Hand-over after the customer visit.

The customer fits out distribution centres and sells vehicles to them from its catalogue. It wants a low driverless carrier that drives under a standing rack, lifts it, takes it away and sets it down. It expects to take 300 a year.

The racks exist already. Their undersides are 370 mm above the floor and their legs stand 750 mm apart. A loaded rack weighs up to 300 kg. When carried, its centre of mass is up to 900 mm above the floor and up to 100 mm ahead of or behind the carrier's middle. It must rise at least 30 mm off the floor, within 5 seconds. A code label under its middle tells the carrier which rack it is.

The halls are dusty, with dry concrete floors that vary by up to 8 mm under the vehicle's length. No tracks or wires may be laid. Orders come over the site's 5G network. The vehicle has to travel at 1.2 m/s or more, brake to a stand within 1 m fully laden, and turn on the spot inside a 1.1 m circle.

It belongs to the customer's 48 V class, with 1,000 W of rated motor power in all. It should work four hours between charges. The charging stations give 54.6 V at 20 A through two contacts, side by side, 34 mm apart and 94 mm above the floor.

People walk in the same aisles, so ISO 3691-4 applies, including the detection of a person lying on the floor. Nobody may be caught between the lifting parts and the body. The body has to stand a 500 N kick on an end, 63 mm above the floor, and 250 N from someone leaning on a corner while the lift is up.

The vehicle may weigh 160 kg at most. Its battery must come out without removing the load platform or raising the vehicle. A dead vehicle must be pushed clear by hand.

**Design reasoning**

**Between 370 mm and the floor**

The rack settles the height. I put the lowered deck face at 348 mm, which leaves 22 mm under the rack, and give the lift 60 mm of stroke. At 408 mm the rack stands 38 mm off the floor. Over the bumpers the body is 844 x 654 mm, so it has 48 mm each side between the legs.

My mass budget is 130 kg, but a first tally of the parts comes nearer 144 kg. I therefore size for 444 kg laden.

Turning on the spot decides the drive layout. A driven axle under one pair of casters, 290 mm off the middle, would sweep a 1.5 m circle. Two wheels on the middle axle, 519 mm apart, sweep 994 mm.

**Grip without springs**

With four casters round two drive wheels, something must keep the drive wheels loaded. Springs are the usual answer. To stop 444 kg at 1.24 m/s² with a friction of 0.5, the wheels need 444 x 1.24 / 0.5 = 1.1 kN on them. The empty vehicle weighs only 1.4 kN, so such springs would almost lift it off its casters. At the 0.8 m/s² to which the check below holds a laden stop, 444 x 0.8 / 0.5 = 0.71 kN would do, half the empty weight. Springs could then work, but they push less in a dip, while a rocker keeps its share of the load on the wheel.

Instead each drive wheel shares a 12 mm steel rocker with the caster behind it. The pivot is 170 mm behind the wheel and 120 mm ahead of the caster's swivel, so the payload presses the wheels down. With the caster's 22 mm trail, the wheel takes 142/312 = 46 % of the pivot's load going forwards and 98/268 = 37 % in reverse. A swing of 2.5 degrees each way follows just under 10 mm of floor. Rubber buffers end it.

The body stands on the two pivots and the front casters, so a load set aft could lift those casters. I take 119 kg of body, 39 mm ahead of the middle, and the rack 100 mm aft. The holding moment about the pivots is (119 x 0.209 + 300 x 0.070) x 9.81 = 450 Nm. The load's height above the pivots and the body's add up to 268 kg·m, so the casters stay down to 450/268 = 1.7 m/s². The pivot lies low, 65 mm up, because the floor's braking force acts on that lever and takes load off the rear casters.

Each wheel has a 400 W servo of 1.27 Nm and a 16:1 hub gearbox: 18 Nm after losses, and 3,000/16 = 187 rpm, or 1.47 m/s on a 150 mm wheel. Rolling needs about 444 x 9.81 x 0.02 x 0.075/2 = 3.3 Nm per wheel. The stop needs 444 x 1.24 x 0.075/2 = 21 Nm, above the rating but well under the 56 Nm peak. The gearbox's own bearings carry the wheel. The rim is turned steel, with a TPU tread moulded over a rib.

**One screw, four posts**

A scissor lift is flat, but with its arms at 10 degrees it needs 3.3/tan 10° = 19 kN of push. A screw in the middle needs only the load itself: 300 kg plus about 34 kg of moving parts, 3.3 kN. Screws at the corners would have to be kept in step.

I use one 25 x 5 ball screw in two 7204 angular-contact bearings. A 200 W servo drives it through a 5:1 gearhead and 20:50 belts. At 3,000 rpm the screw turns at 240 rpm and the deck rises at 20 mm/s. The load asks about 0.26 Nm of the motor's 0.64 Nm. There are two belts, and either holds the load alone. The screw can run backwards, so the motor's brake holds the deck.

The nut must not feel a load that sits off centre. It pushes the lift frame through a rubber pad, on which the frame floats 1 mm sideways, and four hardened 30 mm posts take the tilt. A rack 100 mm off gives 294 Nm, and a stop adds 300 x 1.24 x 0.69 = 257 Nm. Over bush centres 120 mm apart that is 1.15 kN per post, or 1.5 MPa on a 30 x 26 bush. The posts' sleeves are welded into the chassis, then faced and bored in one set-up. Their seats on the lift frame are milled together after welding.

The deck is 10 mm aluminium, about 12 kg. Steel of equal stiffness would be 7 mm thick and twice as heavy, which would use most of my margin. A 120 mm hole in its middle lets a camera in the frame read the rack's label.

**A box that opens at its ends**

The chassis is laser-cut S235, bent and welded, which suits 300 a year without press tools. The base is 6 mm and the walls are 4 mm. The side walls have gates for the wheel motors, which leave 100 mm of wall above, pierced by cable holes. The lift load between pivots and front casters gives 3.3 x 170 x 290/460 = 354 Nm. One wall's half, over 6,400 mm³, is 28 MPa. Even with all of the posts' 551 Nm of tilt added it is 71 MPa, against a yield of 235 MPa; fatigue at the gates' corners and the welds has still to be worked out.

The battery sits in the front bay and the servo drives in the rear, both as drawers. The end walls are dowelled and bolted, so the drawers come out endways and the scanners return to their places. To free the battery, a fitter takes off the left panel, unplugs and unclips the front sensing edge, undoes six screws for the shell, undoes the end wall's four screws and draws it forward to disconnect its leads, then slackens the battery's strap and takes out the drawer's two screws. That is slow, but the deck stays on.

Shells and caps are 3 mm ABS, vacuum-formed with 1 degree of draft. Both lower shells come from one tub, parted afterwards. Only small repeated pieces, such as the 1,200 corner lenses a year, earn an injection mould. The bumper rails are extruded aluminium, bent before ageing.

**People near the gap**

The deck closes to 10 mm above the caps. Skirts shut the middle 190 mm of each side, and a pressure-sensitive strip on each cap runs under the rest of the rim. When a strip trips, the lift may only raise and the wheels have no torque.

A safety scanner looks out of a slot at each end. The slot runs round the body at one height, so its ledge has to clear the wheels and the main switch's block, which reaches 185 mm. I put it at 203 mm, and the scan plane ends up at 210 mm.

Left open under a skirt's foot, the slot would close from 97 to 37 mm as the deck comes down: a finger has room there, a fist has not. A guard of 1.5 mm steel, welded on each side panel's ledge, therefore shuts the slot behind the skirt's path and runs 20 mm past the skirt at each end. The panel's top screws go in through two holes in it. The scanners lose no view, as the waist already hides the middle of the sides from them.

**Supply, wiring and build**

The pack is 48 V, 30 Ah. Motors, gearboxes, casters, screw, bearings, sensors and drives are bought. Cables cross the lift bay through grommets along two tie bars, with loops at the rockers and the lift frame. A grease tube runs from the nut to a nipple under the deck's window. A filtered fan cools the drives. A plug-in pendant releases the wheel brakes.

The welded chassis gets its front casters and posts first, then the rockers from the sides, the screw and lift motor, the cap floors, the drawers and the end walls. Lift frame, caps and deck follow. Shells, bumpers and side panels go on last.

**Check against the brief**

- Under the rack, and between its legs: met, 348 mm high and 654 mm wide.
- Lift: met for 300 kg, 38 mm off the floor, 3 s for the full stroke.
- Speed and turning: met, 1.47 m/s, or 1.2 m/s with a rack, and 994 mm.
- Floor: met along each side, just under 10 mm. A twisted floor is to be tested: the body stands on four points, so a dip under one front caster can take most of the load off the drive wheel on the other side. Before release, the wheel loads on 8 mm of twist must be calculated, for the laden stop as well.
- Laden stop: 1.47²/(2 x 1.24) = 0.87 m of braking. It needs a friction of about 0.53 with the load centred and an estimated 0.75 with it 100 mm ahead, my price for having no springs. Both exceed the 0.5 I reckon with, so whenever the deck is up the drives keep to 1.2 m/s and brake at 0.8 m/s², under the safety controller's watch: 1.2²/(2 x 0.8) = 0.9 m, on a friction of at most 0.75 x 0.8/1.24 = 0.48. The controller counts the deck's height on the lift motor's second encoder. After switching on it takes the deck as up until it has counted 55 mm down: the stops allow 69 mm, so the deck is then within 14 mm of its lowest and clear of the rack. The response time comes on top: the 0.1 m left is gone in 83 ms, so the delays of scanner, controller and drives have to be added up. To be tested, on dusty concrete too, as 0.48 is close to my assumed 0.5.
- 48 V and 1,000 W: met, 400 + 400 + 200 W.
- Charging contacts: met, 34 mm apart at 94 mm. That the pack accepts 54.6 V at 20 A is to be confirmed with its maker.
- Four hours: 1,440 Wh against an estimated 280 W gives five. To be tested.
- ISO 3691-4, person lying down: missed. The 200 mm test body lies under the scan plane, so each site needs its own risk assessment. The main switch must move, so that ledge and scanners can drop until the plane cuts that body widely enough to detect it, on an uneven floor too; how far they can, above the charging contacts, has to be worked out. The scanners do not see the flanks either: each side needs a safety sensor that stops a turn. Its kind, and a place from which it can tell a person from a rack's leg, have to be worked out too. The standard's other demands, stability among them, aren't shown here and must be gone through one by one.
- Nobody caught: met as drawn. Strips and skirts cover the deck's whole rim, and the guards shut the slot under the skirts, so that below a skirt's foot there is only the floor, 240 mm down. The strips' response is to be tested.
- Kick: a backing block passes it to the end wall. Leaning: a post stands 47 mm from the load. Both to be tested.
- Mass: met at either estimate, 130 or 144 kg against 160 kg, to be weighed.
- Battery removal: met, though the side panel's lower screws need an angled key in 50 mm of room.
- Pushing by hand, 5G reception, navigation, label reading and dust: to be tested.

One more limit belongs in the handbook. At rest, a 300 kg load more than 253 mm aft lifts the front casters, and so does about 113 kg on a rear corner of the empty deck.

You will not yet find the lower scanners or the flank sensors in the model that follows. Both protect people, so the vehicle cannot be released without them.

design.py (build123d, millimetres) builds the pieces and their assembly, and ends with product, the parts list, where each made piece names the folder of its shop programs. Its other words: bodies: what moves as one, the first standing still; joins: how the copies of a body hold; joints: a tree, each at 0 in the pose drawn; stops: copies that meet at the end of a range; couples: gears, screws, belts and cables; rolls: how it runs on the floor; cables: drawn only; order: each copy with the way it comes from, and how far; show: about six seconds of the product at work; along: threaded on before the wire is fixed; carries: the load of its use; yearly: how many are made in a year; spec: the ratings, loads, sizes and flows of such a product; drives: what moves each axis; tools: tool points with their payload. Part 1 of 5:

FILE: design.py
"""Low under-ride lifting AGV: two drive wheels on rockers, four casters and a deck on a central ball screw."""

import functools
import math

from build123d import *


# Outer body. The display is at the rear (-x), the main switch on the right (-y).
LENGTH, WIDTH, CORNER = 810, 620, 75
END, SIDE = LENGTH / 2, WIDTH / 2
SHELL_FOOT, LEDGE, CAP_FOOT, CAP_TOP = 50, 203, 240, 326
WALL, SHELL_EDGE, CAP_EDGE = 3, 7, 5
DRAFT = 1  # the formed covers lean in
OVERRUN = 30  # the forming tools run on past the trim lines
SEAM, RETURN_LONG, RETURN_DEEP, RETURN_R = 200, 14, 6, 14
WAIST_X, WAIST_Y, WAIST_CUT, WAIST_R, WAIST_TOP = 328, 265, 112, 35, CAP_FOOT - 4
CAP_SEAM, CAP_OPENING, CAP_OPENING_R = 97, (544, 440), 24  # the opening leaves a finger gap of 25 round the lift frame
PANEL_Y, PANEL_T, PANEL_LIP = 302, 1.5, 24
FACET_LOW, FACET_END, FACET_FLOOR, FACET_RIM, FACET_TIP = 308, 300, 104, 125, 95
DISPLAY_X, DISPLAY = -352, (66, 128, 16)
LIGHT_FOOT, LIGHT_LEG, LIGHT_BAND, LENS_T = 300, 35, 14, 2.5
LENS_BOSS_R, LENS_BOSS_FOOT, LENS_BOSS_ANGLES = 48, 308, (15, 75)
LENS_CORE_DRAFT = 3  # inside a lens; past its ends the mould's halves shut on this slope
CUTTER_R = 3  # inside corners of routed openings
STOP_Z, STOP_REAR_Y, STOP_SIDE_X, CUP_D, CUP_DEEP, CUP_T = 285, 145, 212, 56, 20, 2
CUP_HOLE, DISPLAY_HOLE, SCANNER_HOLE = CUP_D + 0.4, (DISPLAY[0] - 6, DISPLAY[1] - 6), 84
STOP_HOLE = 22.3  # IEC 60947-5-1 panel hole
BUTTON_Y, BUTTON_ZS, BUTTON_D = -139, (269, 300), 19
SOCKET_X, SOCKET_ZS, SOCKET_D = -228, (95, 127, 159), 16
PORT, PORT_Z, PORT_R = (90, 32), 94, 8
STRIP_X, STRIP_Z, STRIP, STRIP_WINDOW = -172, 126, (54, 146, 4), (30, 110)
CONTROLS_X, SWITCH_Z, SPEAKER_Z, SPEAKER_PITCH = 150, 160, 98, 50
SWITCH_NOTCH = (3.2, 24.1)  # IEC 60947-5-1 key notch: wide, and high with its hole
SWITCH_BARREL, SWITCH_LATCH, SWITCH_KEY, SWITCH_BLOCK, SWITCH_POLE_PITCH = (21, 24), (20, 16), 2.8, (64, 50, 54), 16  # a 63 A load-break switch on a 22 mm operator
CONTROLS_SEAM, SEAM_GAP = 118, 1
SEAM_STRAP, SEAM_SCREW_X, WHEEL_NOTCH = (60, 16, 4), 100, 170
LEGEND = (34, 14, 1)
BLANK_X, BLANK_Z, BLANK, BLANK_R, BLANK_GAP, BLANK_FLANGE, BLANK_FLANGE_T = -162, 287, (65, 20), 4, 0.5, 5, 2
BUMPER_Z, BUMPER_END, BUMPER_HIGH, BUMPER_PROUD = 63, 238, 26, 17
RAIL_HIGH, RAIL_DEEP, RAIL_BACK, RAIL_LIP, RAIL_MOUTH = 22, 8, 2, 1.6, 14.8
BUMPER_SCREW_X, BUMPER_SCREW_Y = 250, 164
SHELL_PAD, BUMPER_BACKING = (30, 22, 6), (190, 22, 10)
BUMPER_LEAD_X, BUMPER_LEAD_HOLE, SHELL_LEAD_HOLE = 285, 12, 14  # they pass the 10 mm plug of a sensing edge, however rail and shell have shifted
CRUSH_STRIP, CRUSH_INSET, CRUSH_TIP_X, CRUSH_LEAD_X, CRUSH_LEAD_HOLE = (14, 3), 8, 98, 120, 5  # under the deck
DECK_FOOT, DECK_T, FACING_T, DECK_INSET, DECK_HOLE = 336, 10, 2, 2, 120
NOTCH_END, NOTCH_MOUTH, NOTCH_TIP, NOTCH_R = 290, 124, 96, 20
SKIRT_LONG, SKIRT_Y, SKIRT_LIP = 190, 308.5, 26
SLOT_GUARD_LONG, SLOT_GUARD_HOLE = 230, 12  # the holes pass the heads of the panels' top screws
EYE_Z, EYE = 275, (92, 26)  # the depth camera's window in the front cap

# Welded chassis
CLEARANCE, BASE_T, RIB_T, TAB_T = 25, 6, 4, 5
BASE_TOP, RIB_TOP = CLEARANCE + BASE_T, CAP_FOOT
BOX_X, BOX_Y = 136, 186  # inside the middle bay
BAY_Y, BAY_X, JOG_X = 128, 316, 182  # the end bays: half their width, the end of their high walls, where the walls turn in
WALL_Y, BAY_WALL_Y = BOX_Y + RIB_T, BAY_Y + RIB_T
JOG = WALL_Y - BAY_WALL_Y
CHASSIS_END, SHELF_Z, SHELF_DEEP = 391.5, 140, 60
WALL_END, END_BLOCK, END_BLOCK_Z, END_SCREW_PITCH = CHASSIS_END - RIB_T, (16, 48), 104, 32
BASE_END_Y, BASE_WING_Y, WHEEL_GAP = 160, 275, (82, 196)
MOTOR_GATE = (84, 140)
OUTRIGGER_X, OUTRIGGER_Y, WING_RIB_X, PANEL_LUG = 214, 298, -126, (20, 44)
TAB_WIDE, TAB_FOOT, TAB_LEG, TAB_HOLE = 24, 30, 44, 32
BRACKET_X, BRACKET_BAR, BRACKET_HOLE, WAIST_SCREW_Z = 70, 20, 40, 227
BRACKET_REACH = WAIST_Y - PANEL_T - WALL_Y
PANEL_SCREW_Y = 286
GROMMET_D, GROMMET_BORE = 32, 27
BULKHEAD_WAYS, BULKHEAD_WAY_Z = (-102, -54, 54, 102), 205
WALL_WAY, JOG_WAY_Z, FLOOR_WAY_X, FLOOR_WAYS = (36, 190), 185, 168, (-95, 0, 95)
TIE_BAR_Y, TIE_BAR_Z, TIE_BAR, CABLE_SLIT = 82, 202, (20, 3), 8
FAN_X, FAN_Z, FAN, FAN_PITCH, FAN_GUARD_T, FILTER = -279, 168, (60, 25), 50, 6, (61, 3)
VENT_Y, VENT_Z = 80, 135
DOWEL_PRESS, DOWEL_SLOT, BUSH_PRESS = 0.02, 1, 0.04
FLOOR_T, FLOOR_INSET, GUARD_Y, GUARD_END, GUARD_TOP = 3, WALL + 1, 299, 105, 318
FLOOR_TOP = CAP_FOOT + FLOOR_T
CAP_POSTS = ((130, 245), (285, 265), (370, 188))

# Casters: 75 mm twin wheels, plate 100 x 85 with holes on 80 x 60
CASTER_X, CASTER_Y, CASTER_HIGH, CASTER_D, CASTER_TRAIL = 290, 205, 105, 75, 22
CASTER_FLANGE, CASTER_PITCH, CASTER_ROOM, CASTER_PLATE_T = (85, 100, 5), (60, 80), 70, 8
CASTER_WHEEL_Y, CASTER_WHEEL_WIDE = 17.5, 23

# Drive wheels; along the axle, from the arm's inner face
WHEEL_D, WHEEL_WIDE, RIM_D, HUB_D, RIM_CIRCLE, RIM_BORE_DEEP = 150, 45, 134, 100, 115, 6
AXLE_Z, ARM_Y, ARM_T = WHEEL_D / 2, 208, 12
GEAR_PILOT, GEAR_CIRCLE, GEAR_ANGLES, GEAR_FACE = 80, 96, (0, 45, 135, 180, 225, 315), -2
HUB_FLANGE, RIM_SEAT, RIM_RIB = 22, 29, (138, 15)
WHEEL_RATIO = 16
# 60 mm servo flange (pilot 50, M5 on a 70 circle, shaft 14 with a 5 key)
SERVO, SERVO_PILOT, SERVO_CIRCLE, SERVO_FLANGE, SERVO_SHAFT, SERVO_SHAFT_LONG = 60, 50, 70, 8, 14, 30
WHEEL_MOTOR_LONG, LIFT_MOTOR_LONG = 136, 102
# Rockers: each carries a drive wheel and the caster behind it, so that a quarter to a third of the weight, laden or empty, is on the drive wheels.
# The body stands on their pivots and the front casters: with the rated load 100 aft and 900 high, these stay down up to 1.7 m/s2.
# Their swing follows 10 mm of floor each way; the low pivot keeps the casters down in a stop
PIVOT_X, PIVOT_Z, SWING = -170, 65, 2.5
ARM_FLAT, ARM_EYE, ARM_NOSE, ARM_ARCH, ARM_CREST, ARM_END, ROCKER_PLATE = 48, 23, 34, 62, 150, -330, (96, 110)
PIN_D, BUSH_D, BUSH_FLANGE, BOSS_D, BOSS_SEAT, BOSS_LONG = 20, 23, 1.5, 38, 32, 36
PIVOT_Y, FORK_GAP, CHEEK = ARM_Y + BOSS_LONG / 2, BOSS_LONG + 2 * BUSH_FLANGE + 0.4, 12
BLOCK_LONG, BLOCK_FOOT, CHEEK_LONG, BLOCK_PITCH, BLOCK_DOWEL_PITCH = 66, 8, 36, (50, 50), 54
BLOCK_WIDE, BLOCK_HIGH = FORK_GAP + 2 * CHEEK, PIVOT_Z - BASE_TOP + CHEEK_LONG / 2
BUFFER_X, BUFFER_Y, BUFFER_HIGH, BUFFER_GAP = 96, ARM_Y + ARM_T / 2, 15, 12
BUFFER_SHELF_Z = AXLE_Z + ARM_NOSE / 2 + BUFFER_GAP + BUFFER_HIGH

# Lift: ball screw 25 x 5 in two sealed 7204 bearings, two belts 375-5M-9, 5 : 1 gearhead
STROKE, SCREW_D, LEAD, JOURNAL, SCREW_FOOT, SCREW_TOP = 60, 25, 5, 20, 35, 238
BEARING_D, BEARING_WIDE, BEARING_Z, LOCK_NUT = 47, 14, 47, (32, 9.6)
HOUSING_D, HOUSING_FLANGE, HOUSING_FLANGE_T, HOUSING_CIRCLE, CAP_CIRCLE, BEARING_CAP_T = 68, 120, 10, 104, 57, 6
HOUSING_TOP = BEARING_Z + 2 * BEARING_WIDE
BELT_PITCH, BELT_WIDE, TEETH_SMALL, TEETH_LARGE, BELT_CENTRES, PULLEY_Z, PULLEY_WIDE = 5, 9, 20, 50, 97, 84, 23
PILLAR_HIGH, PILLAR_PITCH, MOTOR_PLATE, TENSION_SLOT, TENSION_PITCH = 75, (48, 92), (72, 116, 8), 5, 70
GEARHEAD_Z, GEARHEAD_LONG, GEARHEAD_RATIO = BASE_TOP + PILLAR_HIGH + MOTOR_PLATE[2], 57, 5
BELT_GUARD_FRONT, BELT_GUARD_BACK, BELT_GUARD_Y, BELT_GUARD_TOP, BELT_GUARD_FOOT = 64, -56, 64, 112, 16
# DIN 69051 nut: body 40, flange 62, six holes on a 51 circle
NUT_Z, NUT_D, NUT_LONG, NUT_FLANGE, NUT_FLANGE_T, NUT_CIRCLE, NUT_ANGLES = 120, 40, 51, 62, 10, 51, (0, 45, 135, 180, 225, 315)
CARRIER_D, CARRIER_BORE, CARRIER_PAD_T, CARRIER_SPACER_D, CARRIER_FLOAT, WASHER_T = 66, 30, 5, 9, 1, 1.6
TIE_Z, CAMERA_CABLE = BULKHEAD_WAY_Z + 6 - STROKE / 2, 4
# Lift frame
FRAME_T, CHANNEL, BEAM_LONG, CROSS_X, DECK_SCREW_XS = 8, (50, 38, 5), 490, 90, (-225, -60, 60, 225)
FRAME_Z, FRAME_OPENING, FRAME_WINDOW, FRAME_WINDOW_Y = DECK_FOOT - CHANNEL[1] - FRAME_T, (80, 56), (112, 60), 98
SEAT_Y, SEAT_WIDE, SEAT_Z = 140, 52, FRAME_Z + 1  # the posts' seats, milled after welding
SADDLE_Z, SADDLE, SADDLE_R, SADDLE_HOLE = 224, (106, 90), 10, 28
WELD_NUT_HOLE = 10.5  # for the collar of DIN 929 M8
FLAG_X, FLAG_YS, FLAG_Z, FLAG_T, VANE_Z, VANE = CROSS_X + CHANNEL[0] / 2, (-18, 18), 318, 1.5, 156, (14, 12)
FLAG_TAB, FLAG_SCREW_YS, FLAG_SET, FLAG_NECK, FLAG_STEM, FLAG_NOTCH = (32, 26), (11, 24), 3, (9, 26), (-28, -4), 8  # a flag is set 3 up or down in its slots
NIPPLE_Y, NIPPLE_THREAD = -50, 8
# The code camera's lens lies 69 under the deck's face, where its 90 degrees take in the whole hole
CAMERA_PLATE, CAMERA_CIRCLE, CAMERA_POST, CODE_CAMERA, CODE_CAMERA_CIRCLE = (74, 48, 2), 70, 14, (42, 24), 44
CAMERA_Z = SADDLE_Z + FRAME_T + CAMERA_POST + CAMERA_PLATE[2]
DECK_WINDOW, WINDOW_CIRCLE, WINDOW_POST = (DECK_HOLE - 2, 4), 102, 40
# Guides: hardened shafts in flanged PTFE-lined bushes 30 x 34 x 26, with a rubber stop past each end of the stroke
POST, POST_FOOT, POST_PLAY, SLEEVE_D, SLEEVE_BORE, GUIDE_BUSH_LONG, GUIDE_FLANGE = 30, 60, 0.08, 44, 34, 26, (42, 2)
STOP_RING, STOP_RING_BORE, STOP_WASHER_T, KEY_HOLE = (40, 8), 29, 4, 16
SWITCH_PAST, STOP_BELOW, STOP_ABOVE = 1, 4, 5  # how far past the stroke's ends the switches trip and the stops meet; the crush strips lie 3 lower again
GUIDE_X, GUIDE_Y = BOX_X - SLEEVE_D / 2, BOX_Y - SLEEVE_D / 2
SLEEVE_FOOT = POST_FOOT + STOP_RING[1] + STROKE + STOP_ABOVE + GUIDE_FLANGE[1]
SLEEVE_TOP = SEAT_Z - STOP_RING[1] - STOP_BELOW - GUIDE_FLANGE[1]

# Supply, controls and sensors
BATTERY_X, BATTERY, BATTERY_STEP, PAN_T, PAN_HIGH, MAT_T = 232, (168, 240, 193), (78, 46), 2, 26, 3
PAN_LIP_Y, PAN_TONGUE, PAN_SCREW = 80, 107, (98, 98)
DOCK, DOCK_PIN, DOCK_PIN_YS, DOCK_FEET, PLUG_DEEP = (20, 236, 52), (10, 22), (-14, 104), (0, 120), 8
DOCK_X = BATTERY_X - BATTERY[0] / 2 + BATTERY_STEP[0] - PLUG_DEEP - DOCK[0] / 2
BATTERY_Z = BASE_TOP + PAN_T + MAT_T
STRAP_X, STRAP_WIDE, STRAP_T, STRAP_PLAY, STRAP_Z, STRAP_SCREW_Z = 280, 40, 2.5, 0.4, BATTERY_Z + BATTERY[2], 210
STRAP_Y = BAY_WALL_Y + STRAP_PLAY + STRAP_T
TRAY_FRONT, TRAY_Y, TRAY_T, TRAY_TOP, TRAY_LIP = -148, 122, 3, 46, (228, 26)
TRAY_SCREW_Y, TRAY_SCREW_Z, TONGUE_Y, TONGUE, CLINCH_HOLE = 104, 61, 92, (30, 22), 6.4
DRIVE_X, DRIVE_YS, DRIVE = -212, (2, 46, 90), (90, 34, 100)
CONTACTOR_X, CONTACTOR_YS, CONTACTOR = -295, (22, 78), (42, 54)
CONVERTER_AT, CONVERTER = (-296, -58), (52, 96, 32)
POWER_BOARD_AT, POWER_BOARD, IO_BOARD_AT, IO_BOARD = (-214, -66), (100, 84), (-242, -62), (90, 110)
BOARD_T, BOARD_LIFT, BOARD_RIM = 1.6, 10, 5
POWER_PLUGS = {"inlet": (26, -28), "contactors": (-36, -5), "converter": (-30, -30), "precharge": (43, -25),
               "drive 1": (-17, 30), "drive 2": (-1, 30), "drive 3": (15, 30), "shunt": (31, 30)}
IO_PLUGS = {"supply": (36, -38), "computer": (36, -24), "drives": (36, -12), "battery": (36, 0), "inertial": (36, 12), "limit 1": (38, 25), "limit 2": (38, 38),
            "safety": (22, 47), "light 1": (6, 48), "light 2": (-8, 48), "fan": (-22, 48), "speaker": (24, -48), "light 4": (12, -48), "light 3": (0, -48), "service": (-16, -48),
            "display": (-38, 20), "button 1": (-38, -32), "button 2": (-38, -18)}
LIGHT_PLUG = (34, 34)
SAFETY_AT, SAFETY = (-245, 66), (90, 100, 36)
COMPUTER_AT, COMPUTER = (268, -35), (100, 150, 46)
RADIO_AT, RADIO = (255, 88), (76, 52, 22)
FUSE_Z, FUSE, IMU_AT, IMU = 200, (30, 48, 26), (102, 0), (36, 36, 20)
SHUNT_AT, SHUNT = (-85, -98), (50, 60, 40)
SCANNER_X, SCANNER, SCANNER_WINDOW, SCANNER_PAD, SCANNER_PITCH = 358, (80, 46, 40), (62, 52), (52, 130, 10), (36, 60)
SCANNER_GATE, SCANNER_GATE_X = (80, SCANNER_HOLE), SCANNER_X - 5
PAD_SCREW_Y, PAD_DOWEL_Y, PAD_SLOT = 56, 44, (6, 4, 5)  # the slot for the second dowel: long, wide, deep
CHARGE_POLE_Y, CHARGE_SCREW_Y, CHARGE_BLOCK_T, CONTACT_D, CONTACT_STUD = 17, 36, 12, 22, 32
CONTACT_SPACER, M6_NUT, LUG_T, LUG_REACH = 6, 5.2, 1, 18
PORT_MAGNET = (13, 11.5)
DEPTH_CAMERA, DEPTH_CAMERA_X, DEPTH_BRACKET_T, DEPTH_PITCH = (25, 90, 25), 371, 4, 72
# Keyed round plugs with screw rings, M8 (IEC 61076-2-104) and M16 (IEC 61076-2-106): thread, diameter, length
EDGE_PLUG, COVER_PLUG, PLUG_THREAD, JACK_FLANGE, JACK_TAIL = (8, 10, 30), (SOCKET_D, 20, 34), 6, 2, 14
JACK_X, EDGE_JACK_Z, SHELL_JACK_Z, CAP_JACK_AT = 160, 168, 204, (184, -130)

# Metric screws: coarse pitch, clearance hole. All that go into metal have a nylon locking patch.
PITCH = {3: 0.5, 4: 0.7, 5: 0.8, 6: 1, 8: 1.25, 12: 1.75}
CLEAR = {3: 3.4, 4: 4.5, 5: 5.5, 6: 6.6, 8: 9, 12: 13.5}

# A place's z axis points out of the work: a screw's head lies that way.
UP, DOWN, FORE, AFT = Rot(0, 0, 0), Rot(180, 0, 0), Rot(90, 90, 0), Rot(90, -90, 0)
LEFT, RIGHT = Rot(90, 180, 0), Rot(90, 0, 0)
HALF_TURN = Rot(0, 0, 180)
ENDS = (UP, HALF_TURN)
BOTH = (1, -1)
FOOT = (Align.CENTER, Align.CENTER, Align.MIN)
HEAD = (Align.CENTER, Align.CENTER, Align.MAX)


def at(x, y, z, way=UP):
    return Pos(x, y, z) * way


def flank(side):
    return LEFT if side > 0 else RIGHT


def grid(long, wide, z=0, way=UP):
    """The corners of a rectangle about the origin; two places if it has no length or no width."""
    return [at(x, y, z, way) for x in sorted({-long / 2, long / 2}) for y in sorted({-wide / 2, wide / 2})]


def circle(d, angles, z=0, way=UP):
    return [Rot(0, 0, angle) * at(d / 2, 0, z, way) for angle in angles]


def each(frames, places):
    return [frame * place for frame in frames for place in places]


def lean(z, foot):
    return (z - foot) * math.tan(math.radians(DRAFT))


def on_end(end, y, z, foot):
    """A place on the leaning end face of a shell or cap."""
    return at(end * (END - lean(z, foot)), y, z, FORE if end > 0 else AFT) * Rot(-DRAFT, 0, 0)


def on_side(x, side, z, foot):
    return at(x, side * (SIDE - lean(z, foot)), z, flank(side)) * Rot(-DRAFT, 0, 0)


def sunk(places, depth):
    return [place * Pos(0, 0, -depth) for place in places]


def behind(places, depth):
    """The same places, seen from the far side of a wall."""
    return [place * DOWN for place in sunk(places, depth)]


DIAGONALS, SIXTHS, EIGHTHS = range(45, 360, 90), range(0, 360, 60), range(0, 360, 45)
HANDS = (UP, DOWN)  # a flat piece on the left, and turned over on the right

# Places on the covers
CORNERS = [at(x * (END - CORNER), y * (SIDE - CORNER), 0, Rot(0, 0, 90 * k)) for k, (x, y) in enumerate(((1, 1), (-1, 1), (-1, -1), (1, -1)))]
LENS_SCREWS = circle(2 * LENS_BOSS_R, LENS_BOSS_ANGLES, CAP_TOP)
STOPS = [on_end(-1, STOP_REAR_Y, STOP_Z, CAP_FOOT), *[on_side(STOP_SIDE_X, side, STOP_Z, CAP_FOOT) for side in BOTH]]
BLANK_PLACE = on_side(BLANK_X, -1, BLANK_Z, CAP_FOOT)
BUTTONS = [on_end(-1, BUTTON_Y, z, CAP_FOOT) for z in BUTTON_ZS]
SOCKETS = [on_side(SOCKET_X, -1, z, SHELL_FOOT) for z in SOCKET_ZS]
FACET_SLOPE = math.degrees(math.atan2(CAP_TOP - FACET_LOW, END - FACET_END))
FACET = at(-END, 0, FACET_LOW, Rot(0, -FACET_SLOPE, 0))
DISPLAY_PLACE = FACET * Pos(END + DISPLAY_X, 0, 0)
MAIN_SWITCH, SPEAKER = (at(CONTROLS_X, -PANEL_Y, z, RIGHT) for z in (SWITCH_Z, SPEAKER_Z))
SPEAKER_STUDS = each([SPEAKER], grid(SPEAKER_PITCH, SPEAKER_PITCH))
STRIPS = [at(STRIP_X, side * PANEL_Y, STRIP_Z, flank(side)) for side in BOTH]
LEGENDS = [*[place * Pos(36, 0, 0) for place in BUTTONS], MAIN_SWITCH * Pos(0, 31, 0), at(0, -PANEL_Y, LEDGE - 12, RIGHT)]
BUMPER_END_SCREWS = [on_end(1, side * BUMPER_SCREW_Y, BUMPER_Z, SHELL_FOOT) for side in BOTH]
BUMPER_SIDE_SCREWS = [on_side(BUMPER_SCREW_X, side, BUMPER_Z, SHELL_FOOT) for side in BOTH]
BUMPER_SCREWS = BUMPER_END_SCREWS + BUMPER_SIDE_SCREWS
BUMPER_LEAD = on_side(BUMPER_LEAD_X, 1, BUMPER_Z, SHELL_FOOT)
CRUSH_LEAD = Pos(CRUSH_LEAD_X, CRUSH_INSET + CRUSH_STRIP[0] / 2 - SIDE, CAP_TOP)
CAP_SCREWS = [at(x, side * y, CAP_TOP) for x, y in CAP_POSTS for side in BOTH]
DECK_SCREWS = [at(x, side * GUIDE_Y, DECK_FOOT + DECK_T) for side in BOTH for x in DECK_SCREW_XS]
SKIRT_SCREWS = [at(x, SKIRT_Y - SKIRT_LIP + 9, DECK_FOOT - PANEL_T, DOWN) for x in (-70, 0, 70)]

# Places on the chassis
PANEL_BRACKETS = [at(x, side * WALL_Y, RIB_TOP, Rot(0, 0, side * 90)) for side, xs in ((1, (BRACKET_X, -BRACKET_X)), (-1, (BRACKET_X, -BRACKET_X, CONTROLS_X))) for x in xs]
SHELL_BRACKETS = [at(JOG_X + JOG / 2, side * (WALL_Y - JOG / 2), RIB_TOP, Rot(0, 0, side * 45)) for side in BOTH]
WAIST_SCREW = at(BRACKET_REACH, 0, WAIST_SCREW_Z - RIB_TOP, FORE)
WAIST_REACH = (WAIST_X + WAIST_Y - WAIST_CUT - JOG_X - WALL_Y) / math.sqrt(2) - lean(WAIST_SCREW_Z - 3, LEDGE)
SHELL_SCREWS = sunk(each(SHELL_BRACKETS, [WAIST_SCREW]), BRACKET_REACH - WAIST_REACH)
PANEL_TOP_SCREWS = sunk(each(PANEL_BRACKETS, [WAIST_SCREW]), -PANEL_T)
PANEL_FOOT_SCREWS = [at(x, side * PANEL_SCREW_Y, SHELL_FOOT, DOWN) for x in (OUTRIGGER_X - TAB_HOLE, WING_RIB_X) for side in BOTH]
SEAM_SCREW, SEAM_PLACE = at(SEAM_SCREW_X, -PANEL_SCREW_Y, SHELL_FOOT, DOWN), Pos(CONTROLS_SEAM, -PANEL_SCREW_Y, SHELL_FOOT + PANEL_T)
FLOOR_SCREWS = each([*SHELL_BRACKETS, PANEL_BRACKETS[0], PANEL_BRACKETS[2]], [Pos(BRACKET_HOLE, 0, FLOOR_T)])
SHELL_TABS = [place * Rot(0, 0, turn) for place, turn in zip(sunk(BUMPER_END_SCREWS, WALL) + sunk(BUMPER_SIDE_SCREWS, WALL + SHELL_PAD[2]), (180, 0, 0, 180))]
SHELL_PADS, BUMPER_BACKINGS = (each(ENDS, behind(places, WALL)) for places in (BUMPER_SIDE_SCREWS, [on_end(1, 0, BUMPER_Z, SHELL_FOOT)]))
PANEL_TABS, PANEL_LUGS = sunk(PANEL_FOOT_SCREWS[:2], PANEL_T), [place * end for place, end in zip(behind(PANEL_FOOT_SCREWS[2:], PANEL_T), ENDS)]
EDGE_JACK, SHELL_JACK = (at(JACK_X, WALL_Y, z, LEFT) for z in (EDGE_JACK_Z, SHELL_JACK_Z))
BULKHEAD_GROMMETS = [at(BOX_X, y, BULKHEAD_WAY_Z, AFT) for y in BULKHEAD_WAYS]
WALL_GROMMETS = [place for end in BOTH for place in (at(end * WALL_WAY[0], WALL_Y, WALL_WAY[1], LEFT), at(end * (JOG_X + JOG / 2), WALL_Y - JOG / 2, JOG_WAY_Z, Rot(0, 0, -45 * end) * LEFT))]
END_BLOCKS = [at(WALL_END, side * (BAY_WALL_Y + END_BLOCK[0] / 2), END_BLOCK_Z, FORE) for side in BOTH]
END_SCREWS = each(END_BLOCKS, grid(0, END_SCREW_PITCH, RIB_T))
FLOOR_GROMMETS = [at(FLOOR_WAY_X, y, FLOOR_TOP) for y in FLOOR_WAYS]
CASTERS = [at(x * CASTER_X, y * CASTER_Y, CASTER_HIGH) for x in BOTH for y in BOTH]
CASTER_BOLTS = grid(*CASTER_PITCH, -CASTER_FLANGE[2], DOWN)
CASTER_AXLE = Pos(-CASTER_TRAIL, 0, CASTER_D / 2 - CASTER_HIGH)

# Places in the drive modules, left then right
AXLES = [at(0, side * ARM_Y, AXLE_Z, flank(side)) for side in BOTH]
PIVOTS = [at(PIVOT_X, side * PIVOT_Y, PIVOT_Z, flank(side)) for side in BOTH]
BLOCKS = [at(PIVOT_X, side * PIVOT_Y, BASE_TOP) for side in BOTH]
BLOCK_SCREWS, BLOCK_DOWELS = each(BLOCKS, grid(*BLOCK_PITCH, BLOCK_FOOT)), each(BLOCKS, grid(BLOCK_DOWEL_PITCH, 0, BLOCK_FOOT))
LOWER_BUFFERS = [at(BUFFER_X, side * BUFFER_Y, BASE_TOP) for side in BOTH]
UPPER_BUFFERS = [at(BUFFER_X, side * BUFFER_Y, BUFFER_SHELF_Z, DOWN) for side in BOTH]
GEARHEAD = at(-BELT_CENTRES, 0, GEARHEAD_Z, DOWN)
SERVOS = [*[axle * Pos(0, 0, GEAR_FACE) for axle in AXLES], GEARHEAD * Pos(0, 0, -GEARHEAD_LONG)]

# Places in the lift
GUIDES = grid(2 * GUIDE_X, 2 * GUIDE_Y)
GUIDE_BUSHES = each(GUIDES, [Pos(0, 0, SLEEVE_TOP), at(0, 0, SLEEVE_FOOT, DOWN)])
STOP_RINGS = each(GUIDES, [at(0, 0, SEAT_Z, DOWN), Pos(0, 0, POST_FOOT)])
POST_FEET = each(GUIDES, [at(0, 0, POST_FOOT, DOWN)])
HOUSING_SCREWS = circle(HOUSING_CIRCLE, DIAGONALS, BASE_TOP + HOUSING_FLANGE_T)
HOUSING_DOWELS = circle(HOUSING_CIRCLE - 4, (90, 270), BASE_TOP + HOUSING_FLANGE_T)
BEARING_CAP_SCREWS = circle(CAP_CIRCLE, DIAGONALS, HOUSING_TOP + BEARING_CAP_T)
PILLARS = each([Pos(-BELT_CENTRES, 0, BASE_TOP)], grid(*PILLAR_PITCH))
TENSION_SCREWS = [at(-BOX_X - RIB_T, side * TENSION_PITCH / 2, GEARHEAD_Z - MOTOR_PLATE[2] / 2, AFT) for side in BOTH]
BELTS = [Pos(0, 0, PULLEY_Z + (PULLEY_WIDE - BELT_WIDE + side * (BELT_WIDE + 1)) / 2) for side in BOTH]
BELT_GUARD_SCREWS = each([Pos(BELT_GUARD_FRONT + BELT_GUARD_FOOT - 7, 0, BASE_TOP + PANEL_T)], grid(0, 70))
NUT_SCREWS = circle(NUT_CIRCLE, NUT_ANGLES, NUT_Z, DOWN)
GREASE_PORT, NIPPLE_PLACE = at(0, -NUT_FLANGE / 2, NUT_Z + NUT_FLANGE_T / 2, RIGHT), Pos(0, NIPPLE_Y, FRAME_Z + FRAME_T)
ELBOW_END = at(0, 16, 9, LEFT)
CARRIER_SCREWS = circle(NUT_CIRCLE, SIXTHS, SADDLE_Z + FRAME_T)
CROSS_BEAMS = grid(2 * CROSS_X, 0, DECK_FOOT, DOWN * Rot(0, 0, 90))
CAMERA_PLATE_SCREWS = circle(CAMERA_CIRCLE, (30, 150, 210, 330), CAMERA_Z)
CAMERA_POSTS, CODE_CAMERA_SCREWS = sunk(CAMERA_PLATE_SCREWS, CAMERA_PLATE[2] + CAMERA_POST), circle(CODE_CAMERA_CIRCLE, DIAGONALS, CAMERA_Z - CAMERA_PLATE[2], DOWN)
WINDOW_POSTS = circle(WINDOW_CIRCLE, DIAGONALS, FRAME_Z + FRAME_T)
WINDOW_SCREWS = sunk(WINDOW_POSTS, -WINDOW_POST - DECK_WINDOW[1])
FLAGS = [at(FLAG_X, y, FLAG_Z) for y in FLAG_YS]
FLAG_SCREWS = [at(FLAG_T, y, 0, FORE) for y in FLAG_SCREW_YS]
LIMIT_SWITCHES = [at(BOX_X, y, VANE_Z + rise, AFT) for y, rise in zip(FLAG_YS, (-VANE[1] / 2 - SWITCH_PAST, STROKE + VANE[1] / 2 + SWITCH_PAST))]
LIMIT_SCREWS = each(LIMIT_SWITCHES, grid(24, 0, 3))

# Places of the electrics
PAN_HOLES = [Pos(PAN_SCREW[0], side * PAN_SCREW[1], PAN_T) for side in BOTH]
PAN_SCREWS = each([Pos(BATTERY_X, 0, BASE_TOP)], PAN_HOLES)
DOCK_SCREWS = each([Pos(DOCK_X, 0, FLOOR_TOP)], grid(*DOCK_FEET))
STRAP_SCREWS = [at(STRAP_X, side * STRAP_Y, STRAP_SCREW_Z, flank(side)) for side in BOTH]
TRAY_SCREWS = [at(-CHASSIS_END, side * TRAY_SCREW_Y, TRAY_SCREW_Z, AFT) for side in BOTH]
TRAY_NUTS = behind(TRAY_SCREWS, RIB_T + TRAY_T)
EDGE_JACKS, COVER_JACKS = each(ENDS, [EDGE_JACK]), [Pos(*CAP_JACK_AT, FLOOR_TOP), HALF_TURN * SHELL_JACK]  # front cap, rear shell
DRIVES = [at(DRIVE_X, y, TRAY_TOP) for y in DRIVE_YS]
CONTACTORS = [at(CONTACTOR_X, y, TRAY_TOP) for y in CONTACTOR_YS]
DRIVE_FEET, CONTACTOR_FEET, CONVERTER_FEET = (60, 0), (26, 0), (0, 76)
SAFETY_FEET, COMPUTER_FEET, RADIO_FEET = (70, 80), (70, 120), (56, 0)
TRAY_UNIT_SCREWS = behind([*each(DRIVES, grid(*DRIVE_FEET)), *each(CONTACTORS, grid(*CONTACTOR_FEET)), *each([Pos(*CONVERTER_AT, TRAY_TOP)], grid(*CONVERTER_FEET))], TRAY_T)
REAR_UNIT_SCREWS = behind(each([Pos(*SAFETY_AT, FLOOR_TOP)], grid(*SAFETY_FEET)), FLOOR_T)
DEPTH_FEET = each([Pos(DEPTH_CAMERA_X - 21, 0, FLOOR_TOP)], grid(0, DEPTH_PITCH))
FRONT_UNIT_SCREWS = behind([*each([Pos(*COMPUTER_AT, FLOOR_TOP)], grid(*COMPUTER_FEET)), *each([Pos(*RADIO_AT, FLOOR_TOP)], grid(*RADIO_FEET)), *DEPTH_FEET], FLOOR_T)
DEPTH_SCREWS = [at(DEPTH_CAMERA_X - DEPTH_BRACKET_T, side * 22.5, EYE_Z, AFT) for side in BOTH]
POWER_BOARD_HOLES, IO_BOARD_HOLES = (grid(long - 2 * BOARD_RIM, wide - 2 * BOARD_RIM) for long, wide in (POWER_BOARD, IO_BOARD))
POWER_STANDOFFS = each([Pos(*POWER_BOARD_AT, TRAY_TOP - TRAY_T)], POWER_BOARD_HOLES)
IO_STANDOFFS = each([Pos(*IO_BOARD_AT, CAP_FOOT)], IO_BOARD_HOLES)
FUSE_PLACE, IMU_PLACE = at(0, -WALL_Y, FUSE_Z, RIGHT), Pos(*IMU_AT, BASE_TOP)  # the fuse lies behind the right panel
SHUNT_PLACE = at(*SHUNT_AT, BASE_TOP, Rot(0, 0, 90))
FUSE_SCREWS, IMU_SCREWS, SHUNT_SCREWS = (each([place], grid(0, size[1] + 12, 4)) for place, size in ((FUSE_PLACE, FUSE), (IMU_PLACE, IMU), (SHUNT_PLACE, SHUNT)))
FAN_PLACE, VENT_PLACE = at(FAN_X, BAY_WALL_Y, FAN_Z, LEFT), at(BOX_X + RIB_T, VENT_Y, VENT_Z, FORE)
FAN_HOLES = each([FAN_PLACE], grid(FAN_PITCH, FAN_PITCH))
SCANNER_SEAT = Pos(SCANNER_X, 0, SHELF_Z)
PAD_SCREWS, PAD_DOWELS = (grid(0, 2 * y, SCANNER_PAD[2]) for y in (PAD_SCREW_Y, PAD_DOWEL_Y))
SCANNER_SCREWS = grid(*SCANNER_PITCH, 5, DOWN)
PORT_PLACE = at(CHASSIS_END, 0, PORT_Z, FORE)
CHARGE_POLES, CHARGE_SCREWS = grid(2 * CHARGE_POLE_Y, 0), grid(2 * CHARGE_SCREW_Y, 0)
CONTACT_BACKS = behind(each([PORT_PLACE], [pole * turn for pole, turn in zip(CHARGE_POLES, ENDS[::-1])]), 0)
LUGS, LUG_END = sunk(CONTACT_BACKS, -CONTACT_SPACER - M6_NUT), at(LUG_REACH, 0, 3, FORE)

# Plugs and terminals of the bought units, each in its unit's own frame
BATTERY_PLUGS = [at(BATTERY_STEP[0] - BATTERY[0] / 2 - PLUG_DEEP, y, BATTERY[2] - BATTERY_STEP[1] + 21, AFT) for y in (-102, -54, 28, 72)]
DOCK_PLUGS = sunk(each([Pos(BATTERY_X, 0, BATTERY_Z)], BATTERY_PLUGS), -DOCK[0] - PLUG_DEEP)
DOCK_PINS = [at(DOCK_X + DOCK[0] / 2, y, DOCK_PLUGS[0].position.Z, FORE) for y in DOCK_PIN_YS]
DRIVE_PLUGS = [Pos(x, 0, DRIVE[2] + 10) for x in (-33, -11, 11, 33)]
CONTACTOR_POLES, CONTACTOR_COIL = grid(0, 22, CONTACTOR[1] + 8), Pos(-14, 0, CONTACTOR[1] + 6)
CONVERTER_PLUGS, FUSE_POLES, IMU_PLUG = grid(0, 76, CONVERTER[2] + 10), grid(0, 30, FUSE[2] + 8), Pos(0, 0, IMU[2] + 8)
SAFETY_STRIPS = [at(SAFETY[0] / 2 + 8, 0, 19, FORE), at(-SAFETY[0] / 2 - 8, 0, 19, AFT)]
COMPUTER_PLUGS = [*[at(-COMPUTER[0] / 2 - 6, y, 17, AFT) for y in range(-60, 61, 20)], at(COMPUTER[0] / 2 + 6, 0, 17, FORE)]
RADIO_PLUGS = [at(-RADIO[0] / 2 - 6, y, 11, AFT) for y in (-16, 0, 16)]
SCANNER_PLUGS, CODE_CAMERA_PLUG = [at(x, SCANNER[0] / 2 + 1, 24, LEFT) for x in (-6, 14)], at(0, 27, 12, LEFT)  # supply with safe outputs, and Ethernet
SHUNT_PLUG = Pos(0, 0, SHUNT[2] + 8)
SWITCH_POLES = [at(-SWITCH_BLOCK[0] / 2, side * SWITCH_POLE_PITCH / 2, 16 - SWITCH_BARREL[1] - SWITCH_BLOCK[2], AFT) for side in BOTH]
COVER_PLUG_END = at(COVER_PLUG[1], 0, COVER_PLUG[2] - COVER_PLUG[1] / 2, FORE)
DISPLAY_PLUG, LIMIT_PLUG = at(12, 0, -DISPLAY[2] - 6, DOWN), at(0, -11, 3.5, RIGHT)


def servo_plugs(long):
    """Windings with brake, and encoders."""
    return [at(0, SERVO / 2 + 12, z - long, LEFT) for z in (44, 12)]


# Features, cut into or added to the piece that is being built


def holes(places, d, depth):
    with Locations(*[place * Pos(0, 0, 0.5) for place in places]):
        Cylinder(d / 2, depth + 0.5, align=HEAD, mode=Mode.SUBTRACT)


def blind_threads(places, d, depth):
    """Tapped so deep, and drilled three pitches deeper."""
    holes(places, d, depth)
    holes(places, round(d - PITCH[d], 1), depth + 3 * PITCH[d])


def dowel_holes(places, d, depth):
    """A hole on the first dowel locates a piece, a slot on the second aims it."""
    holes(places[:1], d, depth)
    with BuildSketch(Plane(places[1])) as slot:
        SlotCenterToCenter(DOWEL_SLOT, d)
    extrude(slot.sketch, amount=-depth, mode=Mode.SUBTRACT)


def countersinks(places, d, depth):
    """For ISO 10642 heads."""
    with Locations(*places):
        CounterSinkHole(CLEAR[d] / 2, 1.12 * d, depth, counter_sink_angle=90)


def windows(places, long, wide, r, depth):
    """Rounded openings that reach so far to both sides of their places."""
    with BuildSketch(*[Plane(place) for place in places]) as opening:
        RectangleRounded(long, wide, r)
    extrude(opening.sketch, amount=depth, both=True, mode=Mode.SUBTRACT)


def slab(long, wide, r, z0, z1, place=UP, mode=Mode.ADD):
    with BuildSketch(Plane(place).offset(z0)) as plan:
        RectangleRounded(long, wide, r)
    extrude(plan.sketch, amount=z1 - z0, mode=mode)


def boxes(places, long, wide, high, mode=Mode.ADD):
    with Locations(*places):
        Box(long, wide, high, align=FOOT, mode=mode)


def rounds(places, d, high, mode=Mode.ADD):
    with Locations(*places):
        Cylinder(d / 2, high, align=FOOT, mode=mode)


def plugs(places, long, wide, high):
    """Bodies that end at their places."""
    boxes(sunk(places, high), long, wide, high)


def hexagon(across, z0, z1, mode=Mode.ADD):
    with BuildSketch(Plane.XY.offset(z0)) as plan:
        RegularPolygon(across / 2, 6, major_radius=False)
    extrude(plan.sketch, amount=z1 - z0, mode=mode)


def outline(corners, plane=Plane.XY):
    """A sketch through corners (u, v) or (u, v, radius)."""
    with BuildSketch(plane) as sketch:
        with BuildLine():
            Polyline(*[corner[:2] for corner in corners], close=True)
        make_face()
        for u, v, r in (corner for corner in corners if len(corner) == 3):
            fillet(sketch.vertices().sort_by_distance((u, v, 0))[0], r)
    return sketch.sketch


def plate(corners, thick, plane=Plane.XY, mode=Mode.ADD):
    extrude(outline(corners, plane), amount=thick, dir=plane.z_dir, mode=mode)


def turned(corners):
    """Revolves corners (diameter, z) or (diameter, z, radius) about z."""
    revolve(outline([(d / 2, *rest) for d, *rest in corners], Plane.XZ), Axis.Z)


def bent(line, thick, plane, long, r=None):
    """Sheet that lies to the left of a line of corners, bent at an inside radius r or of one thickness, extruded from the plane."""
    r = r or thick
    points = [Vector(*corner) for corner in line]
    ways = [(b - a).normalized() for a, b in zip(points, points[1:])]
    near, far = [], []
    for point, before, after in zip(points, ways[:1] + ways, ways + ways[-1:]):
        across = Vector(0, 0, 1).cross(before + after) * (thick / (1 + before.dot(after)))
        turn = before.cross(after).Z
        radii = [(), ()] if abs(turn) < 1e-6 else [(r + thick,), (r,)][::1 if turn > 0 else -1]
        near.append((point.X, point.Y, *radii[0]))
        far.append((point.X + across.X, point.Y + across.Y, *radii[1]))
    plate(near + far[::-1], long, plane)


def mirrored_y(half):
    return [(x, -y, *r) for x, y, *r in reversed(half)] + list(half)


def mirrored_x(half):
    return list(half) + [(-x, y, *r) for x, y, *r in reversed(half)]


# Covers


def drafted(corners, inset, z0, z1, neutral, angle=DRAFT):
    """An upright body on an outline, so far inside it, whose sides lean in from the neutral height."""
    with BuildPart() as body:
        with BuildSketch(Plane.XY.offset(z0)):
            add(outline(corners))
            if inset:
                offset(amount=-inset)
        extrude(amount=z1 - z0, dir=(0, 0, 1))
        draft(body.faces().filter_by(lambda face: abs(face.normal_at().Z) < 0.5), Plane.XY.offset(neutral), angle)
    return body.part


@functools.cache
def shell_form(inset):
    """The form of the two lower shells, so far inside their skin: they are drawn seam to seam as one tub, and parted."""
    middle = SEAM - OVERRUN / 2
    twin = lambda half: [(x + middle, *rest) for x, *rest in mirrored_x(mirrored_y([(x - middle, *rest) for x, *rest in half]))]
    skirt = [(END, SIDE, CORNER), (SEAM + RETURN_LONG, SIDE, RETURN_R), (SEAM, SIDE - RETURN_DEEP, RETURN_R)]
    waist = [(WAIST_X, WAIST_Y - WAIST_CUT, WAIST_R), (WAIST_X - WAIST_CUT, WAIST_Y, WAIST_R)]
    with BuildPart() as form:
        add(drafted(twin(skirt), inset, SHELL_FOOT - 5, LEDGE - inset, SHELL_FOOT))
        fillet(form.faces().sort_by(Axis.Z)[-1].edges(), SHELL_EDGE - inset)
        add(drafted(twin(waist), inset, LEDGE - inset, WAIST_TOP + 12, LEDGE))
        fillet(form.faces().filter_by(Plane.XY).sort_by(Axis.Z)[1].inner_wires()[0].edges(), WALL + inset)
        fillet(form.faces().sort_by(Axis.Z)[-1].edges(), SHELL_EDGE - inset)
    return form.part


@functools.cache
def lower_shell():
    """Vacuum-formed end shell with the waist of the scanner slot; it slides off endways, past the scanner."""
    with BuildPart() as shell:
        add(shell_form(0))
        add(shell_form(WALL), mode=Mode.SUBTRACT)
        boxes([Pos(SEAM + END / 2, 0, SHELL_FOOT)], END, LENGTH, WAIST_TOP - SHELL_FOOT, Mode.INTERSECT)
        slab(*SCANNER_GATE, 8, LEDGE - 8, CAP_FOOT, Pos(SCANNER_GATE_X, 0, 0), Mode.SUBTRACT)
        windows([at(END, 0, PORT_Z, FORE)], *PORT, PORT_R, 8)
        holes([*BUMPER_SCREWS, *SHELL_SCREWS], CLEAR[6], WALL + 1)  # M5, with play for the forming
        holes([BUMPER_LEAD], SHELL_LEAD_HOLE, WALL + 1)
    return shell.part


def make_front_shell():
    return lower_shell()


def make_shell_pad():
    """Packs a shell's side off its tab, so that the return at the seam passes the tab"""
    with BuildPart() as pad:
        slab(*SHELL_PAD[:2], 3, 0, SHELL_PAD[2])
        holes([Pos(0, 0, SHELL_PAD[2])], CLEAR[6], SHELL_PAD[2])
    return pad.part


def make_bumper_backing():
    """Leads a knock between the bumper's screws into the end wall"""
    with BuildPart() as backing:
        slab(*BUMPER_BACKING[:2], 3, 0, BUMPER_BACKING[2])
    return backing.part


def make_waist_filler():
    """Bridges a scanner's body and closes the waist behind its window; its two tongues lie under the pad's screws"""
    back, wide = WAIST_X - WALL - 3.5 - SCANNER_X, SCANNER_PAD[1]
    with BuildPart() as filler:
        bent([(back, SCANNER[1] + SCANNER[2]), (back, 0), (10, 0)], PANEL_T, Plane.XZ.offset(-wide / 2), wide)
        windows([at(0, 0, 0, FORE)], SCANNER[0] + 4, 2 * (SCANNER[1] + 2), 2, SCANNER[0])
        holes(grid(0, 2 * PAD_SCREW_Y, PANEL_T), CLEAR[4], PANEL_T)
    return filler.part


def make_rear_shell():
    with BuildPart() as shell:
        add(HALF_TURN * lower_shell())
        holes(SOCKETS, SOCKET_D + 0.2, WALL + 1)
    return shell.part


@functools.cache
def cap_form(inset, rear):
    """The form of an upper cap; the rear one is scooped out for the display."""
    with BuildPart() as form:
        body = drafted(mirrored_y([(END, SIDE, CORNER), (CAP_SEAM - OVERRUN, SIDE, RETURN_R)]), inset, CAP_FOOT - 5, CAP_TOP - inset, CAP_FOOT)
        add(HALF_TURN * body if rear else body)
        fillet(form.faces().sort_by(Axis.Z)[-1].edges(), CAP_EDGE - inset)
        if rear:
            add(display_scoop(inset), mode=Mode.SUBTRACT)
    return form.part


def display_scoop(inset):
    with BuildPart() as scoop:
        boxes([FACET * Pos(END / 8, 0, -inset)], END / 2, 3 * FACET_RIM, 30)
        for side in BOTH:
            low, rim, tip = Vector(-END, side * FACET_FLOOR, FACET_LOW), Vector(-END, side * FACET_RIM, CAP_TOP), Vector(-FACET_END, side * FACET_TIP, CAP_TOP)
            split(bisect_by=Plane(low, z_dir=(tip - low).cross(rim - low) * side).offset(-inset), keep=Keep.TOP)
        fillet(scoop.faces().sort_by(Axis(FACET.position, FACET.z_axis.direction))[0].edges().sort_by(Axis.Y)[::3], 2 * WALL + inset)
    return scoop.part


def light_band(play):
    """The corner of a cap that a lens replaces, about the corner's centre."""
    inner, leg, far = CORNER - LIGHT_BAND + play, play - LIGHT_LEG, CORNER + 10
    return [(inner, leg, CUTTER_R), (far, leg), (far, far), (leg, far), (leg, inner, CUTTER_R), (inner, inner, inner)]

def upper_cap(rear):
    turn = ENDS[rear]
    corners = CORNERS[1:3] if rear else CORNERS[::3]
    with BuildPart() as cap:
        add(cap_form(0, rear))
        add(cap_form(WALL, rear), mode=Mode.SUBTRACT)
        boxes([turn * Pos(CAP_SEAM + END / 2, 0, CAP_FOOT)], END, LENGTH, CAP_TOP, Mode.INTERSECT)
        windows([Pos(0, 0, CAP_TOP)], *CAP_OPENING, CAP_OPENING_R, 8)  # for the lift frame
        for corner in corners:
            plate(light_band(0), 40, Plane(corner).offset(LIGHT_FOOT), Mode.SUBTRACT)
        holes(each(corners, LENS_SCREWS), CLEAR[3], WALL + 1)
        holes(each([turn], CAP_SCREWS), CLEAR[5], WALL + 1)
        holes([turn * CRUSH_LEAD], CRUSH_LEAD_HOLE, WALL + 1)
    return cap.part


def cup_holes(places):
    holes([place * Rot(DRAFT, 0, 0) * Pos(0, 0, 2) for place in places], CUP_HOLE, 3 * WALL)


def make_rear_cap():
    with BuildPart() as cap:
        add(upper_cap(True))
        windows([Pos(DISPLAY_PLACE.position)], *DISPLAY_HOLE, 4, 12)
        windows([BLANK_PLACE * Rot(2 * DRAFT, 0, 0)], *BLANK, BLANK_R, 2 * WALL)
        cup_holes(STOPS[:1])
        holes(BUTTONS, BUTTON_D + 0.2, WALL + 1)
    return cap.part


def make_front_cap():
    with BuildPart() as cap:
        add(upper_cap(False))
        windows([at(END, 0, EYE_Z, FORE)], *EYE, 12, 8)
        cup_holes(STOPS[1:])
    return cap.part


def lens_form(inset, angle=DRAFT):
    """A cap's corner about its centre, so far inside the skin at its shoulder."""
    corner = [(CORNER, CORNER, CORNER), (-CORNER, CORNER, 10), (-CORNER, -CORNER, 10), (CORNER, -CORNER, 10)]
    shoulder = CAP_TOP - CAP_EDGE
    with BuildPart() as form:
        add(drafted(corner, inset + lean(shoulder, CAP_FOOT), LIGHT_FOOT - 2 * inset, CAP_TOP - inset, shoulder, angle))
        fillet(form.faces().sort_by(Axis.Z)[-1].edges(), CAP_EDGE - inset)
    return form.part


LENS_PLAY = 0.2
LENS_SHELF = [(LENS_BOSS_R - 10, LENS_PLAY - LIGHT_LEG + 6), (CORNER - LIGHT_BAND + 3, LENS_PLAY - LIGHT_LEG + 6), (CORNER - LIGHT_BAND + 3, CORNER - LIGHT_BAND + 3, CORNER - LIGHT_BAND + 3),
              (LENS_PLAY - LIGHT_LEG + 6, CORNER - LIGHT_BAND + 3), (LENS_PLAY - LIGHT_LEG + 6, LENS_BOSS_R - 10), (LENS_BOSS_R - 10, LENS_BOSS_R - 10, LENS_BOSS_R - 10)]


def make_light_lens():
    """Opal corner lens, flush with the cap; its shelf lies under the cap's top and carries the light board."""
    shelf_top = CAP_TOP - WALL
    with BuildPart() as lens:
        add(lens_form(0))
        add(lens_form(WALL, LENS_CORE_DRAFT), mode=Mode.SUBTRACT)
        add(drafted(light_band(LENS_PLAY), 0, LIGHT_FOOT, CAP_TOP + 1, LIGHT_FOOT), mode=Mode.INTERSECT)
        plate(LENS_SHELF, LENS_T, Plane.XY.offset(shelf_top - LENS_T))
        with Locations(*sunk(LENS_SCREWS, CAP_TOP - LENS_BOSS_FOOT)):
            Cone(3, 3.2, shelf_top - LENS_T - LENS_BOSS_FOOT, align=FOOT)
            Cone(1.3, 1.18, shelf_top - LENS_BOSS_FOOT, align=FOOT, mode=Mode.SUBTRACT)
    return lens.part


def make_button_cup():
    """Sinks a stop button flush with the cap."""
    bore, floor = CUP_D - 2 * CUP_T, -CUP_DEEP
    with BuildPart() as cup:
        turned([(CUP_D + 4, 0), (CUP_D + 4, 0.6), (CUP_D + 3, 1.2), (bore + 1, 1.2), (bore, 0.6), (bore - 1, floor + 1), (bore - 3, floor), (STOP_HOLE, floor),
                (STOP_HOLE, floor - CUP_T), (CUP_D - 3, floor - CUP_T), (CUP_D - 1, floor - CUP_T + 1), (CUP_D, -WALL), (CUP_D, 0)])
    return cup.part


def side_panel(side, back, front):
    """A panel between two seams: wall, ledge and waist in one sheet."""
    screws = [place for place in (*PANEL_TOP_SCREWS, *PANEL_FOOT_SCREWS, SEAM_SCREW) if side * place.position.Y > 0 and back < place.position.X < front]
    with BuildPart() as panel:
        line = [(PANEL_Y - PANEL_LIP, SHELL_FOOT), (PANEL_Y, SHELL_FOOT), (PANEL_Y, LEDGE), (WAIST_Y, LEDGE), (WAIST_Y, WAIST_TOP)]
        bent([(side * y, z) for y, z in line][::side], PANEL_T, Plane.YZ.offset(back + SEAM_GAP / 2), front - back - SEAM_GAP)
        holes(screws, CLEAR[5], PANEL_T)
    return panel.part


def middle_panel(side, front):
    with BuildPart() as panel:
        add(side_panel(side, -SEAM, front))
        windows([Pos(0, side * (PANEL_Y - PANEL_LIP), SHELL_FOOT)], WHEEL_NOTCH, PANEL_LIP, 5, 4)  # clears the wheel
        windows([STRIPS[side < 0]], *STRIP_WINDOW, 5, 4)
    return panel.part


def make_left_panel():
    return middle_panel(1, SEAM)


def make_right_panel():
    return middle_panel(-1, CONTROLS_SEAM)


def make_control_panel():
    """Keeps the main switch and the speaker on the vehicle while the right panel is off."""
    with BuildPart() as panel:
        add(side_panel(-1, CONTROLS_SEAM, SEAM))
        holes([MAIN_SWITCH], STOP_HOLE, PANEL_T)
        windows([MAIN_SWITCH * Pos(0, STOP_HOLE / 2, 0)], SWITCH_NOTCH[0], 2 * (SWITCH_NOTCH[1] - STOP_HOLE), 0.5, PANEL_T)
        grille = [UP, *circle(16, SIXTHS), *circle(32, range(15, 360, 30)), *circle(48, range(0, 360, 20))]
        holes(each([SPEAKER], grille), 4, PANEL_T)
        holes(SPEAKER_STUDS, 3, PANEL_T)
    return panel.part


def make_seam_strap():
    """Welded on the control panel's lip; the right panel is screwed to its free end"""
    with BuildPart() as strap:
        slab(*SEAM_STRAP[:2], 2, 0, SEAM_STRAP[2])
        holes([Pos(SEAM_SCREW_X - CONTROLS_SEAM, 0, SEAM_STRAP[2])], 5, SEAM_STRAP[2])
    return strap.part
